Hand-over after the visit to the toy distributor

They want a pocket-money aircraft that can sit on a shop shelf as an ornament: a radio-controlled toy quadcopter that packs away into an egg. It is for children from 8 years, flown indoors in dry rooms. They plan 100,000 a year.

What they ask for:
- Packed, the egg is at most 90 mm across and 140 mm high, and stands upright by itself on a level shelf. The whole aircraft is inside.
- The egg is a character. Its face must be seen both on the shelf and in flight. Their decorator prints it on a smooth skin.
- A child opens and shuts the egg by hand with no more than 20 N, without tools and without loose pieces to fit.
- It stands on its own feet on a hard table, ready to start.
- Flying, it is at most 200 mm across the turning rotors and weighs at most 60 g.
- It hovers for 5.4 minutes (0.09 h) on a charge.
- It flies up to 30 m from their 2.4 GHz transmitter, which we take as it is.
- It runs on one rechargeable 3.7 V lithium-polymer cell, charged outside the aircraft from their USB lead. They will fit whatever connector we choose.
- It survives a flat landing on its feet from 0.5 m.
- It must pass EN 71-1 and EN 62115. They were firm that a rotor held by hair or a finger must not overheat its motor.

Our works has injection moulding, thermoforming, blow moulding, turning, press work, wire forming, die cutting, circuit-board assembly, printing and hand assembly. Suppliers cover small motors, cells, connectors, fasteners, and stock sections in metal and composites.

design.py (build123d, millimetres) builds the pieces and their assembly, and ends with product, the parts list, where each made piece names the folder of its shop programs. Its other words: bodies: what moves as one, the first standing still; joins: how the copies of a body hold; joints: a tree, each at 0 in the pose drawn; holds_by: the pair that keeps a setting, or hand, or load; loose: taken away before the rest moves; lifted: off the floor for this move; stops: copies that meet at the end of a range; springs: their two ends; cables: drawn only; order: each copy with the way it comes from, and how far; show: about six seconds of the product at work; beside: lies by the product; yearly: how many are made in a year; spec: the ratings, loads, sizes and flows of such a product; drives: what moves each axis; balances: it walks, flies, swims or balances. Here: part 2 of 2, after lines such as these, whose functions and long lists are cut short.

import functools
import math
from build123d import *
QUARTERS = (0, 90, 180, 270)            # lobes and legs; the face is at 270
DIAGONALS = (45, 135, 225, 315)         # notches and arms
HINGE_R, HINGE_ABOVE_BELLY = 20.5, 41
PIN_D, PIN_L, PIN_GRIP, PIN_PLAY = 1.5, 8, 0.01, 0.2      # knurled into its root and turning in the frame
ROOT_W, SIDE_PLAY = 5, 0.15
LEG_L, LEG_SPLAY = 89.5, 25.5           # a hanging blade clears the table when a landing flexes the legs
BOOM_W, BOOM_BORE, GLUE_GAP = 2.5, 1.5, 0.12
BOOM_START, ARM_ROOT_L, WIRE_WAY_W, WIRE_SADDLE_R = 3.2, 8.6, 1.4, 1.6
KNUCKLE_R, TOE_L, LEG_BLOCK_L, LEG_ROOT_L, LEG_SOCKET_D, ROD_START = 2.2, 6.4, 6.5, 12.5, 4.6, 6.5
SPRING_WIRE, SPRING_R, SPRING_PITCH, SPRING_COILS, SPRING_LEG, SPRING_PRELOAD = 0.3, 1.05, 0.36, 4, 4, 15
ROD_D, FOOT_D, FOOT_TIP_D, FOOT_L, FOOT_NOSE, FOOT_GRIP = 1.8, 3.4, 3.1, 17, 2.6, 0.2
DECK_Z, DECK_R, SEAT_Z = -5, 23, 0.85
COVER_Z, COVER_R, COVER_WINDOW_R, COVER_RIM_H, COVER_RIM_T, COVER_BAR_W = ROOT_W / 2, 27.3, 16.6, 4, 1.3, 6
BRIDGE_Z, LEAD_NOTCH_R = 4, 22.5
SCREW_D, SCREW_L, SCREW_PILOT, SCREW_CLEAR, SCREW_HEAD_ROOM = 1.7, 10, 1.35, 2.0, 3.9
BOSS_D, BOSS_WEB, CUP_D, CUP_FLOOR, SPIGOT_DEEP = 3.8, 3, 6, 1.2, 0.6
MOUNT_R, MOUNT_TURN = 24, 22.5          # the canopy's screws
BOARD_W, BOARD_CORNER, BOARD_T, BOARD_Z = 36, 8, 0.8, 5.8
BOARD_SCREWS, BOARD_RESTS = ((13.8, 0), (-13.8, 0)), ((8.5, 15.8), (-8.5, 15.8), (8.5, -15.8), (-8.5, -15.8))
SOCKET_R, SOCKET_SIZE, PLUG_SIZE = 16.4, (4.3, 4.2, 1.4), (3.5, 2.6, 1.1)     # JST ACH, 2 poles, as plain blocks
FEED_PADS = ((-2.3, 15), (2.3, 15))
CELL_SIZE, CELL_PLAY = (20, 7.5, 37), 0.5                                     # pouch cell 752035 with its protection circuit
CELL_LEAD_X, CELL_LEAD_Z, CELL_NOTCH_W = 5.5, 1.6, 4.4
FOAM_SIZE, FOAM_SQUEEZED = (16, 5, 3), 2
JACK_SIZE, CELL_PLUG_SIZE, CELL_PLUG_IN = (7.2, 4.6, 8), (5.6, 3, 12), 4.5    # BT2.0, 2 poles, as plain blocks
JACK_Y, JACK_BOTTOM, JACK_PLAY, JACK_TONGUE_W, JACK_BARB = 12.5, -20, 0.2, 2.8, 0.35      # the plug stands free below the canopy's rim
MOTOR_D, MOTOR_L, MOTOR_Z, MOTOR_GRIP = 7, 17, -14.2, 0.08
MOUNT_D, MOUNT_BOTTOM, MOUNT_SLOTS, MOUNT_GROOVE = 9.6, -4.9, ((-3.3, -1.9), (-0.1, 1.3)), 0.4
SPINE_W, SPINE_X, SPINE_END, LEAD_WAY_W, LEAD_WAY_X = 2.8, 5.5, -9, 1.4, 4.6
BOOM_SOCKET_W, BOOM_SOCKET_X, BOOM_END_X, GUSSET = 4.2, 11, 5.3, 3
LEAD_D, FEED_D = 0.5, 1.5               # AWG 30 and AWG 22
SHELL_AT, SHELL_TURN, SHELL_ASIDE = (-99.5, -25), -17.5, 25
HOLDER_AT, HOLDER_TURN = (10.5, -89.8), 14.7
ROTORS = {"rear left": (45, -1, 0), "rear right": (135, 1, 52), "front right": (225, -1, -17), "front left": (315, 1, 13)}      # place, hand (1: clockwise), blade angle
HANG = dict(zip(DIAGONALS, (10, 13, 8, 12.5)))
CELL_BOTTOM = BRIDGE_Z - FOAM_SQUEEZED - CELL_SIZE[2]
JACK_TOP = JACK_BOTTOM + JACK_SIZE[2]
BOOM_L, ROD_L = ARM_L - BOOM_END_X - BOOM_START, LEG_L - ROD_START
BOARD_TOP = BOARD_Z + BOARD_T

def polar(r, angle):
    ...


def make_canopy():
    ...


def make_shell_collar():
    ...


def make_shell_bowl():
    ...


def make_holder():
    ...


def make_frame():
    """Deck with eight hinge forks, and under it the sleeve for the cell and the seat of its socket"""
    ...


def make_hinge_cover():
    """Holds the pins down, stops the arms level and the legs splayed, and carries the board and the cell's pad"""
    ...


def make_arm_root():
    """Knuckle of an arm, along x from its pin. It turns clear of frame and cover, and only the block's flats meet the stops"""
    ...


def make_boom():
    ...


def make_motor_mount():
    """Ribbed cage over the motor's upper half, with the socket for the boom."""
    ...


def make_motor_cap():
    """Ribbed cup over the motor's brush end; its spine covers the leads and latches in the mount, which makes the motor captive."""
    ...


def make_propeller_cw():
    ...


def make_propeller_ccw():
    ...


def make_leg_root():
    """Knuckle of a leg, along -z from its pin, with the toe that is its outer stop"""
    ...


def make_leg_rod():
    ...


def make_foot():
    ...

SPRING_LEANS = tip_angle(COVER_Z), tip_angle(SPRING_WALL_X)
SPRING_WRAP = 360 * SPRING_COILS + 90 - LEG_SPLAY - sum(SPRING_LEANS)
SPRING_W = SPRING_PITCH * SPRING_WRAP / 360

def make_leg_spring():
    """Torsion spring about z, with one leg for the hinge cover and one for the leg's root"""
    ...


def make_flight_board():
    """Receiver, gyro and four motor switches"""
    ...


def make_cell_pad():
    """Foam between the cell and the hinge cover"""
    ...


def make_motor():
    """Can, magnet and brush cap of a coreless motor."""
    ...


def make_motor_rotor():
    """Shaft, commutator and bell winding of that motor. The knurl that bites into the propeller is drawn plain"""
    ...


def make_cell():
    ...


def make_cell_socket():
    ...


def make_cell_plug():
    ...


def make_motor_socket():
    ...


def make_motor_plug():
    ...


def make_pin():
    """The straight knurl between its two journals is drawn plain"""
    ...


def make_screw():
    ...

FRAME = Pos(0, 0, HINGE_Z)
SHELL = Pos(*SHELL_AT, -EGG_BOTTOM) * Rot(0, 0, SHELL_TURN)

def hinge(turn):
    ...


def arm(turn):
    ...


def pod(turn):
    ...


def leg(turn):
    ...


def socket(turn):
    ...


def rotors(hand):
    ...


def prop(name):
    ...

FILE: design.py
if __name__ == "__main__":
    cw, ccw, motor, rotor, pin, screw = make_propeller_cw(), make_propeller_ccw(), make_motor(), make_motor_rotor(), make_pin(), make_screw()
    arm_root, boom, motor_mount, motor_cap = make_arm_root(), make_boom(), make_motor_mount(), make_motor_cap()
    motor_socket, motor_plug = make_motor_socket(), make_motor_plug()
    leg_root, leg_rod, foot, leg_spring = make_leg_root(), make_leg_rod(), make_foot(), make_leg_spring()
    assembly = Compound(children=[
        FRAME * make_frame(),  # Frame-1
        FRAME * make_hinge_cover(),  # Hinge cover-1
        FRAME * Pos(0, 0, -HINGE_ABOVE_BELLY) * make_canopy(),  # Canopy-1
        FRAME * Pos(0, 0, BOARD_Z) * make_flight_board(),  # Flight board-1
        FRAME * Pos(0, 0, BRIDGE_Z - FOAM_SIZE[2]) * make_cell_pad(),  # Cell pad-1
        FRAME * Pos(0, 0, CELL_BOTTOM) * make_cell(),  # Battery-1
        FRAME * Pos(0, JACK_Y, JACK_BOTTOM) * make_cell_socket(),  # Battery socket-1
        FRAME * Pos(0, JACK_Y, JACK_BOTTOM + CELL_PLUG_IN) * make_cell_plug(),  # Battery plug-1
        *[FRAME * Pos(*at, BOARD_TOP) * screw for at in BOARD_SCREWS],  # Board screw
        *[FRAME * Pos(*polar(MOUNT_R, MOUNT_TURN + turn), SEAT_Z - CUP_FLOOR) * Rot(180, 0, 0) * screw for turn in QUARTERS],  # Canopy screw
        *[hinge(turn) * Pos(0, PIN_L / 2, 0) * Rot(90, 0, 0) * pin for turn in DIAGONALS + QUARTERS],  # Hinge pin
        *[arm(turn) * arm_root for turn in DIAGONALS],  # Arm root
        *[arm(turn) * Pos(BOOM_START, 0, 0) * boom for turn in DIAGONALS],  # Boom
        *[pod(turn) * motor_mount for turn in DIAGONALS],  # Motor mount
        *[pod(turn) * motor_cap for turn in DIAGONALS],  # Motor cap
        *[pod(turn) * Pos(0, 0, MOTOR_Z) * motor for turn in rotors(1)],  # Motor CW
        *[pod(turn) * Pos(0, 0, MOTOR_Z) * rotor for turn in rotors(1)],  # Motor rotor CW
        *[pod(turn) * Pos(0, 0, MOTOR_Z) * motor for turn in rotors(-1)],  # Motor CCW
        *[pod(turn) * Pos(0, 0, MOTOR_Z) * rotor for turn in rotors(-1)],  # Motor rotor CCW
        prop("front left") * cw,  # Front propeller CW-1
        prop("front right") * ccw,  # Front propeller CCW-1
        prop("rear right") * cw,  # Rear propeller CW-1
        prop("rear left") * ccw,  # Rear propeller CCW-1
        *[socket(turn) * motor_socket for turn in DIAGONALS],  # Motor socket
        *[socket(turn) * Pos(SOCKET_SIZE[0] / 2, 0, SOCKET_SIZE[2]) * motor_plug for turn in DIAGONALS],  # Motor plug
        *[leg(turn) * leg_root for turn in QUARTERS],  # Leg root
        *[leg(turn) * Pos(0, 0, -ROD_START) * leg_rod for turn in QUARTERS],  # Leg rod
        *[leg(turn) * Pos(0, 0, -LEG_L) * foot for turn in QUARTERS],  # Foot
        *[hinge(turn) * Rot(-90, 0, 0) * Rot(0, 0, SPRING_LEANS[0] - 90) * leg_spring for turn in QUARTERS],  # Leg spring
        SHELL * make_shell_bowl(),  # Shell bowl-1
        SHELL * make_shell_collar(),  # Shell collar-1
        Pos(*HOLDER_AT, 0) * Rot(0, 0, HOLDER_TURN) * make_holder(),  # Holder-1
    ])


def at(place, *point):
    """A point of a placed piece, in the product."""
    return [round(v, 3) for v in (place * Pos(*point)).position]


def way(place, *direction):
    """A direction of a placed piece, in the product."""
    return [round(v, 4) for v in ((place * Pos(*direction)).position - place.position).normalized()]


def made(folder, material, finish, **more):
    return {"folder": folder, "material": material, "finish": finish, **more}


def drive_copies(name):
    """Can, rotor and propeller of one corner."""
    turn, hand, _ = ROTORS[name]
    sense, n = "CW" if hand > 0 else "CCW", rotors(hand).index(turn) + 1
    return f"Motor {sense}-{n}", f"Motor rotor {sense}-{n}", f"{name.split()[0].title()} propeller {sense}-1"


def motor_lead(name, side):
    """From the brush cap up the pod's spine, along the boom's underside, round the knuckle and in a slack loop to its plug."""
    turn, hand, _ = ROTORS[name]
    y, body, spine = side * (LEAD_D / 2 + 0.01), f"{name} arm", -MOTOR_D / 2 - 0.55
    under, beside = -ROOT_W / 2 - LEAD_D * 0.7, SPINE_W / 2 + LEAD_D + 0.15 + y
    colour = {(1, -1): "red", (1, 1): "blue", (-1, -1): "white", (-1, 1): "black"}[hand, side]
    stations = [(body, pod(turn), (spine + 3, y, MOTOR_Z), (0, 0, -1)), (body, pod(turn), (spine + 1.5, y, MOTOR_Z - 1.5), (-1, 0, 0)),
                (body, pod(turn), (spine, y, MOTOR_Z), (0, 0, 1)), (body, pod(turn), (spine, y, SPINE_END - 0.5), (0, 0, 1)),
                (body, pod(turn), (spine - 0.5, beside, MOUNT_BOTTOM - 1), (-0.6, 0.2, 0.8)),
                (body, pod(turn), (-SPINE_X - GUSSET, beside - 0.4, under + 0.2), (-1, -0.2, 0.1)), (body, pod(turn), (-BOOM_SOCKET_X, beside - 0.7, under + 0.25), (-1, -0.1, 0)),
                (body, arm(turn), (ARM_ROOT_L, y, under), (-1, 0, 0)), (body, arm(turn), (BOOM_START + 1, y, under), (-1, 0, 0.05)),
                (body, arm(turn), (-0.5, y, -WIRE_SADDLE_R - 0.3), (-1, 0, 0.3)),
                ("frame", hinge(turn), (0.4, y, COVER_Z + 0.8), (0.7, 0, 0.7)), ("frame", hinge(turn), (2.6, y, BOARD_TOP + 0.4), (0, 0, 1)),
                ("frame", hinge(turn), (0.8, 2 * y, BOARD_TOP + 2.2), (-1, 0, 0)), ("frame", socket(turn), (SOCKET_SIZE[0] / 2, 2 * y, 0.85), (-1, 0, 0))]
    return {"d": LEAD_D, "finish": f"{colour} plastic", "through": [[on, at(place, *point), way(place, *heading)] for on, place, point, heading in stations]}


def supply_leads(side):
    """The cell's lead to its plug, and the board's lead down the chute to the socket."""
    pad, x, out = FEED_PADS[side > 0], side * 0.9, CELL_BOTTOM + CELL_LEAD_Z
    runs = ([((CELL_LEAD_X + x, CELL_SIZE[1] / 2, out), (0, 1, 0)), ((CELL_LEAD_X / 2 + x, JACK_Y - 1.5, out + 0.6), (-0.6, 0.65, 0.45)),
             ((x, JACK_Y, JACK_BOTTOM + CELL_PLUG_IN - CELL_PLUG_SIZE[2]), (0, 0, 1))],
            [((x, JACK_Y, JACK_TOP), (0, 0, 1)), ((x, JACK_Y, DECK_Z), (0, 0, 1)), ((*pad, BOARD_Z), (0, 0, 1))])
    return [{"d": FEED_D, "finish": "red plastic" if side < 0 else "black plastic", "through": [["frame", at(FRAME, *point), list(heading)] for point, heading in run]} for run in runs]


def arm_steps(name, n):
    turn = ROTORS[name][0]
    can, bell, blades = drive_copies(name)
    return [{"group": f"{name} arm", "steps": [
        {"put": [f"Arm root-{n}"]},
        {"put": [f"Hinge pin-{n}"], "from": way(arm(turn), 0, 1, 0), "travel": 8},
        {"put": [f"Boom-{n}"], "from": way(arm(turn), 1, 0, 0), "travel": 8},
        {"put": [f"Motor mount-{n}"], "from": way(arm(turn), 1, 0, 0), "travel": 8},
        {"put": [can, bell], "from": way(arm(turn), 0, 0, -1), "travel": 18},
        {"put": [f"Motor cap-{n}"], "from": way(arm(turn), 0, 0, -1), "travel": 13},
        {"put": [blades], "from": way(arm(turn), 0, 0, 1), "travel": 8}]},
        {"put": [f"@{name} arm"], "path": [[0, 0, 2], [*polar(40, turn), 0]]}]


def leg_steps(name, n):
    turn = LEGS[name]
    return [{"group": f"{name} leg", "steps": [
        {"put": [f"Leg root-{n}"]},
        {"put": [f"Leg spring-{n}"], "from": way(leg(turn), -1, 0, 0), "travel": 8},
        {"put": [f"Hinge pin-{n + 4}"], "from": way(leg(turn), 0, 1, 0), "travel": 8},
        {"put": [f"Leg rod-{n}"], "from": way(leg(turn), 0, 0, -1), "travel": 8},
        {"put": [f"Foot-{n}"], "from": way(leg(turn), 0, 0, -1), "travel": 20}]},
        {"put": [f"@{name} leg"], "path": [[0, 0, 2], [*polar(30, turn), 0]]}]


def every(piece, count=4):
    return [f"{piece}-{n + 1}" for n in range(count)]


def spring_tip(turn, end):
    coil = hinge(turn) * Rot(-90, 0, 0) * Rot(0, 0, SPRING_LEANS[0] - 90 + (SPRING_WRAP if end > 0 else 0))
    return at(coil, SPRING_R, end * SPRING_LEG, end * (SPRING_W / 2 + SPRING_LEG * SPRING_PITCH / (2 * math.pi * SPRING_R)))


LEGS = dict(zip(("left", "rear", "right", "front"), QUARTERS))
ARMS, LEG_NUMBERS = list(zip(ROTORS, (1, 2, 3, 4))), list(zip(LEGS, (1, 2, 3, 4)))
YELLOW, BLACK, ORANGE = "#f2d71e plastic", "#1c1c1e plastic", "#f0561e plastic"
MOTOR = "coreless brushed motor 7 x 17, 3.7 V 6 W, 50000 rpm unloaded, 1 mm shaft with knurled end, "
spin = lambda turns: {f"{name} rotor": 360 * turns for name in ROTORS}
lift = lambda from_plumb: {f"{name} arm": from_plumb - HANG[turn] for name, (turn, _, _) in ROTORS.items()}
hang = {f"{name} arm": 0 for name in ROTORS}
fold = lambda angle: {f"{name} leg": angle for name in LEGS}

product = {
    "name": "Flying Egg folding toy quadcopter",
    "yearly": 100000,
    "pieces": {
        "Canopy": made("canopy", "ABS", YELLOW),
        "Shell collar": made("shell_collar", "ABS", YELLOW),
        "Shell bowl": made("shell_bowl", "ABS", YELLOW),
        "Holder": made("holder", "ABS", BLACK),
        "Frame": made("frame", "ABS", BLACK),
        "Hinge cover": made("hinge_cover", "PA6-GF30", BLACK),
        "Arm root": made("arm_root", "PA6", BLACK),
        "Motor mount": made("motor_mount", "PA6", BLACK),
        "Motor cap": made("motor_cap", "PA6", BLACK),
        "Front propeller CW": made("propeller_cw", "PA6", BLACK),
        "Front propeller CCW": made("propeller_ccw", "PA6", BLACK),
        "Rear propeller CW": made("propeller_cw", "PA6", ORANGE),
        "Rear propeller CCW": made("propeller_ccw", "PA6", ORANGE),
        "Leg root": made("leg_root", "PA6-GF30", BLACK),
        "Foot": made("foot", "TPE", "#a8141e plastic"),
        "Leg spring": made("leg_spring", "stainless spring steel 301", "stainless steel", flexible=True),
        "Cell pad": made("cell_pad", "foam", "black foam"),
        "Flight board": made("flight_board", "FR4", "green plastic"),
        "Boom": {"bought": f"pultruded carbon square tube {BOOM_W} x {BOOM_W}, bore {BOOM_BORE}, cut to {BOOM_L:g}", "finish": BLACK, "material": "carbon fibre", "grams": 0.24},
        "Leg rod": {"bought": f"pultruded carbon rod {ROD_D}, cut to {ROD_L:g}", "finish": BLACK, "material": "carbon fibre", "grams": 0.33},
        "Motor CW": {"bought": MOTOR + "clockwise", "finish": "nickel", "material": "steel", "grams": 2.15},
        "Motor rotor CW": {"bought": MOTOR + "clockwise", "finish": "steel", "material": "steel", "grams": 0.55},
        "Motor CCW": {"bought": MOTOR + "anticlockwise", "finish": "nickel", "material": "steel", "grams": 2.15},
        "Motor rotor CCW": {"bought": MOTOR + "anticlockwise", "finish": "steel", "material": "steel", "grams": 0.55},
        "Battery": {"bought": "LiPo cell 752035, 3.7 V 0.35 Ah 25C, with protection circuit that reads its own thermistor", "finish": "aluminium", "grams": 9},
        "Battery plug": {"bought": "BT2.0 plug, 2 poles, keyed, 9 A", "finish": "white plastic", "material": "PA6", "grams": 0.3},
        "Battery socket": {"bought": "BT2.0 wire socket, 2 poles, keyed, 9 A", "finish": "white plastic", "material": "PA6", "grams": 0.3},
        "Motor socket": {"bought": "JST ACH board socket BM02B-ACHSS, 2 A", "finish": "white plastic", "material": "PA6", "grams": 0.03},
        "Motor plug": {"bought": "JST ACH plug ACHR-02V-S, keyed, 2 A", "finish": "white plastic", "material": "PA6", "grams": 0.02},
        "Hinge pin": {"bought": f"knurled hinge pin for plastics {PIN_D} x {PIN_L}, straight knurl 1.6 over the middle {ROOT_W}", "finish": "steel", "material": "steel", "grams": 0.11},
        "Board screw": {"bought": f"TAPPING {SCREW_D}x{SCREW_L}"},
        "Canopy screw": {"bought": f"TAPPING {SCREW_D}x{SCREW_L}"},
    },
    "bodies": {
        "frame": ["Frame-1"],
        "shell": ["Shell bowl-1", "Shell collar-1"],
        **{f"{name} arm": [f"Arm root-{n}", f"Hinge pin-{n}", f"Boom-{n}", f"Motor mount-{n}", f"Motor cap-{n}", drive_copies(name)[0]] for name, n in ARMS},
        **{f"{name} rotor": list(drive_copies(name)[1:]) for name in ROTORS},
        **{f"{name} leg": [f"Leg root-{n}", f"Hinge pin-{n + 4}", f"Leg rod-{n}", f"Foot-{n}"] for name, n in LEG_NUMBERS},
    },
    "joins": [
        ["Shell collar-1", "Shell bowl-1", "glue"], ["Battery-1", "Frame-1", "snap"], ["Cell pad-1", "Hinge cover-1", "glue"],
        ["Hinge cover-1", "Frame-1", "snap"], ["Battery socket-1", "Frame-1", "snap"], ["Battery plug-1", "Battery socket-1", "press"],
        *[join for name, n in ARMS for join in (
            [f"Hinge pin-{n}", f"Arm root-{n}", "press"], [f"Boom-{n}", f"Arm root-{n}", "glue"], [f"Boom-{n}", f"Motor mount-{n}", "glue"],
            [drive_copies(name)[0], f"Motor mount-{n}", "press"], [f"Motor cap-{n}", drive_copies(name)[0], "press"], [f"Motor cap-{n}", f"Motor mount-{n}", "snap"],
            [drive_copies(name)[2], drive_copies(name)[1], "press"], [f"Motor socket-{n}", "Flight board-1", "solder"], [f"Motor plug-{n}", f"Motor socket-{n}", "press"])],
        *[join for _, n in LEG_NUMBERS for join in ([f"Hinge pin-{n + 4}", f"Leg root-{n}", "press"], [f"Leg rod-{n}", f"Leg root-{n}", "glue"], [f"Foot-{n}", f"Leg rod-{n}", "press"])],
    ],
    "joints": [
        {"name": "shell", "type": "slide", "on": "frame", "moves": "shell", "at": [*SHELL_AT, 0], "axis": [-1, 0, 0], "range": [0, SHELL_ASIDE], "loose": True},
        # Thrust raises each arm to its upper stop, and its weight lets it down again
        *[{"name": f"{name} arm", "type": "hinge", "on": "frame", "moves": f"{name} arm", "at": at(hinge(turn), 0, 0, 0), "axis": way(hinge(turn), 0, -1, 0),
           "range": [-HANG[turn], 90 - HANG[turn]], "holds_by": "load"} for name, (turn, _, _) in ROTORS.items()],
        *[{"name": f"{name} rotor", "type": "hinge", "on": f"{name} arm", "moves": f"{name} rotor", "at": at(pod(turn), 0, 0, MOTOR_Z + MOTOR_L),
           "axis": way(pod(turn), 0, 0, -hand)} for name, (turn, hand, _) in ROTORS.items()],
        *[{"name": f"{name} leg", "type": "hinge", "on": "frame", "moves": f"{name} leg", "at": at(hinge(turn), 0, 0, 0), "axis": way(hinge(turn), 0, 1, 0),
           "range": [0, LEG_SPLAY], "lifted": True} for name, turn in LEGS.items()],
    ],
    "stops": [
        *[{"joint": f"{name} arm", "at": angle, "between": [f"Arm root-{n}", other]} for name, n in ARMS
          for angle, other in ((lift(0)[f"{name} arm"], "Frame-1"), (lift(90)[f"{name} arm"], "Hinge cover-1"))],
        *[{"joint": f"{name} leg", "at": angle, "between": [f"Leg root-{n}", other]} for name, n in LEG_NUMBERS for angle, other in ((0, "Hinge cover-1"), (LEG_SPLAY, "Frame-1"))],
    ],
    "springs": [{"copy": f"Leg spring-{n}", "from": ["frame", spring_tip(LEGS[name], -1)], "to": [f"{name} leg", spring_tip(LEGS[name], 1)]} for name, n in LEG_NUMBERS],
    # Direct drive, estimated: 0.13 N of thrust from 0.6 mN m and 0.95 A at hover; 0.25 N from 1.1 mN m and 1.7 A at 27,500 rpm
    "drives": [{"joint": f"{name} rotor", "by": list(drive_copies(name)[:2]), "rated": 0.0007, "peak": 0.0012, "speed": 27500 * 6} for name in ROTORS],
    "balances": True,
    # Rails: VBAT, 3.7 V from the cell through the 9 A plug and AWG 22 leads to J1, 3.8 A at hover and 6.8 A in bursts of seconds.
    #        +3V0, 3.0 V and 30 mA from the regulator U4, for the controller U1, the gyro U2, the radio U3 and the four LEDs.
    # Motors: rear left Q1 and J2, rear right Q2 and J3, front right Q3 and J4, front left Q4 and J5; each a 5 A MOSFET with its
    #        freewheel diode, and two leads along the boom. Pin 1 of every socket is VBAT and takes the red or the white lead.
    #        No brakes or encoders. Gyro and radio are on the board and need no cable.
    # Blocked rotor: the controller reads each motor's back voltage through R19 to R22. It limits the duty so that the 1 ohm winding
    #        takes 1.7 A at most, and cuts all gates when a driven rotor has stood for 0.2 s.
    # Stop: no button; the controller cuts the gates at zero throttle, on loss of signal and at 3.0 V, and the cell's plug is the switch.
    #        Plugged in, it drives no motor until it is bound with the throttle down.
    "cables": [*[motor_lead(name, side) for name in ROTORS for side in (1, -1)], *supply_leads(1), *supply_leads(-1)],
    # Motors come with their plugs on, and their leads are laid in from the side. The board comes with the cell's socket on its
    # leads, and a finger of the gripper pushes that home through the open side of its chute.
    "order": [
        {"put": ["Frame-1"]},
        *[step for name, n in ARMS for step in arm_steps(name, n)],
        *[step for name, n in LEG_NUMBERS for step in leg_steps(name, n)],
        {"group": "cover", "steps": [{"put": ["Hinge cover-1"]}, {"put": ["Cell pad-1"], "from": [0, 0, -1], "travel": 6}]},
        {"put": ["@cover"], "from": [0, 0, 1], "travel": 12},
        {"group": "board", "steps": [{"put": ["Flight board-1"]}, {"put": every("Motor socket"), "from": [0, 0, 1], "travel": 5}]},
        {"put": ["@board", "Battery socket-1"], "from": [0, 0, 1], "travel": 30},
        {"put": every("Board screw", 2), "from": [0, 0, 1], "travel": 12},
        {"put": every("Motor plug"), "from": [0, 0, 1], "travel": 5},
        {"put": ["Canopy-1"], "from": [0, 0, 1], "travel": 35},
        {"put": every("Canopy screw"), "from": [0, 0, -1], "travel": 40},
        {"put": ["Battery-1"], "from": [0, 0, -1], "travel": 41},
        {"put": ["Battery plug-1"], "from": [0, 0, -1], "travel": 8},
        {"put": ["Shell bowl-1"], "from": [0, 0, 1], "travel": 60},
        {"put": ["Shell collar-1"], "from": [0, 0, 1], "travel": 20},
        {"put": ["Holder-1"], "from": [0, 0, 1], "travel": 20},
    ],
    "beside": ["Shell bowl-1", "Shell collar-1", "Holder-1"],
    "show": [
        {"move": {"shell": SHELL_ASIDE}, "seconds": 0.5},
        {"move": spin(1), "seconds": 0.4},
        {"move": {**spin(5), **lift(90)}, "seconds": 1.3, "steady": True},
        {"move": spin(14), "seconds": 1.8, "steady": True},
        {"move": {**spin(16), **hang}, "seconds": 1.2},
        {"move": {**lift(0), **fold(LEG_SPLAY)}, "seconds": 0.8},
        {"move": {**hang, **fold(0)}, "seconds": 0.6},
    ],
    "spec": {"grams": 53, "volts": 3.7, "watts": 14, "run_hours": 0.09},
}
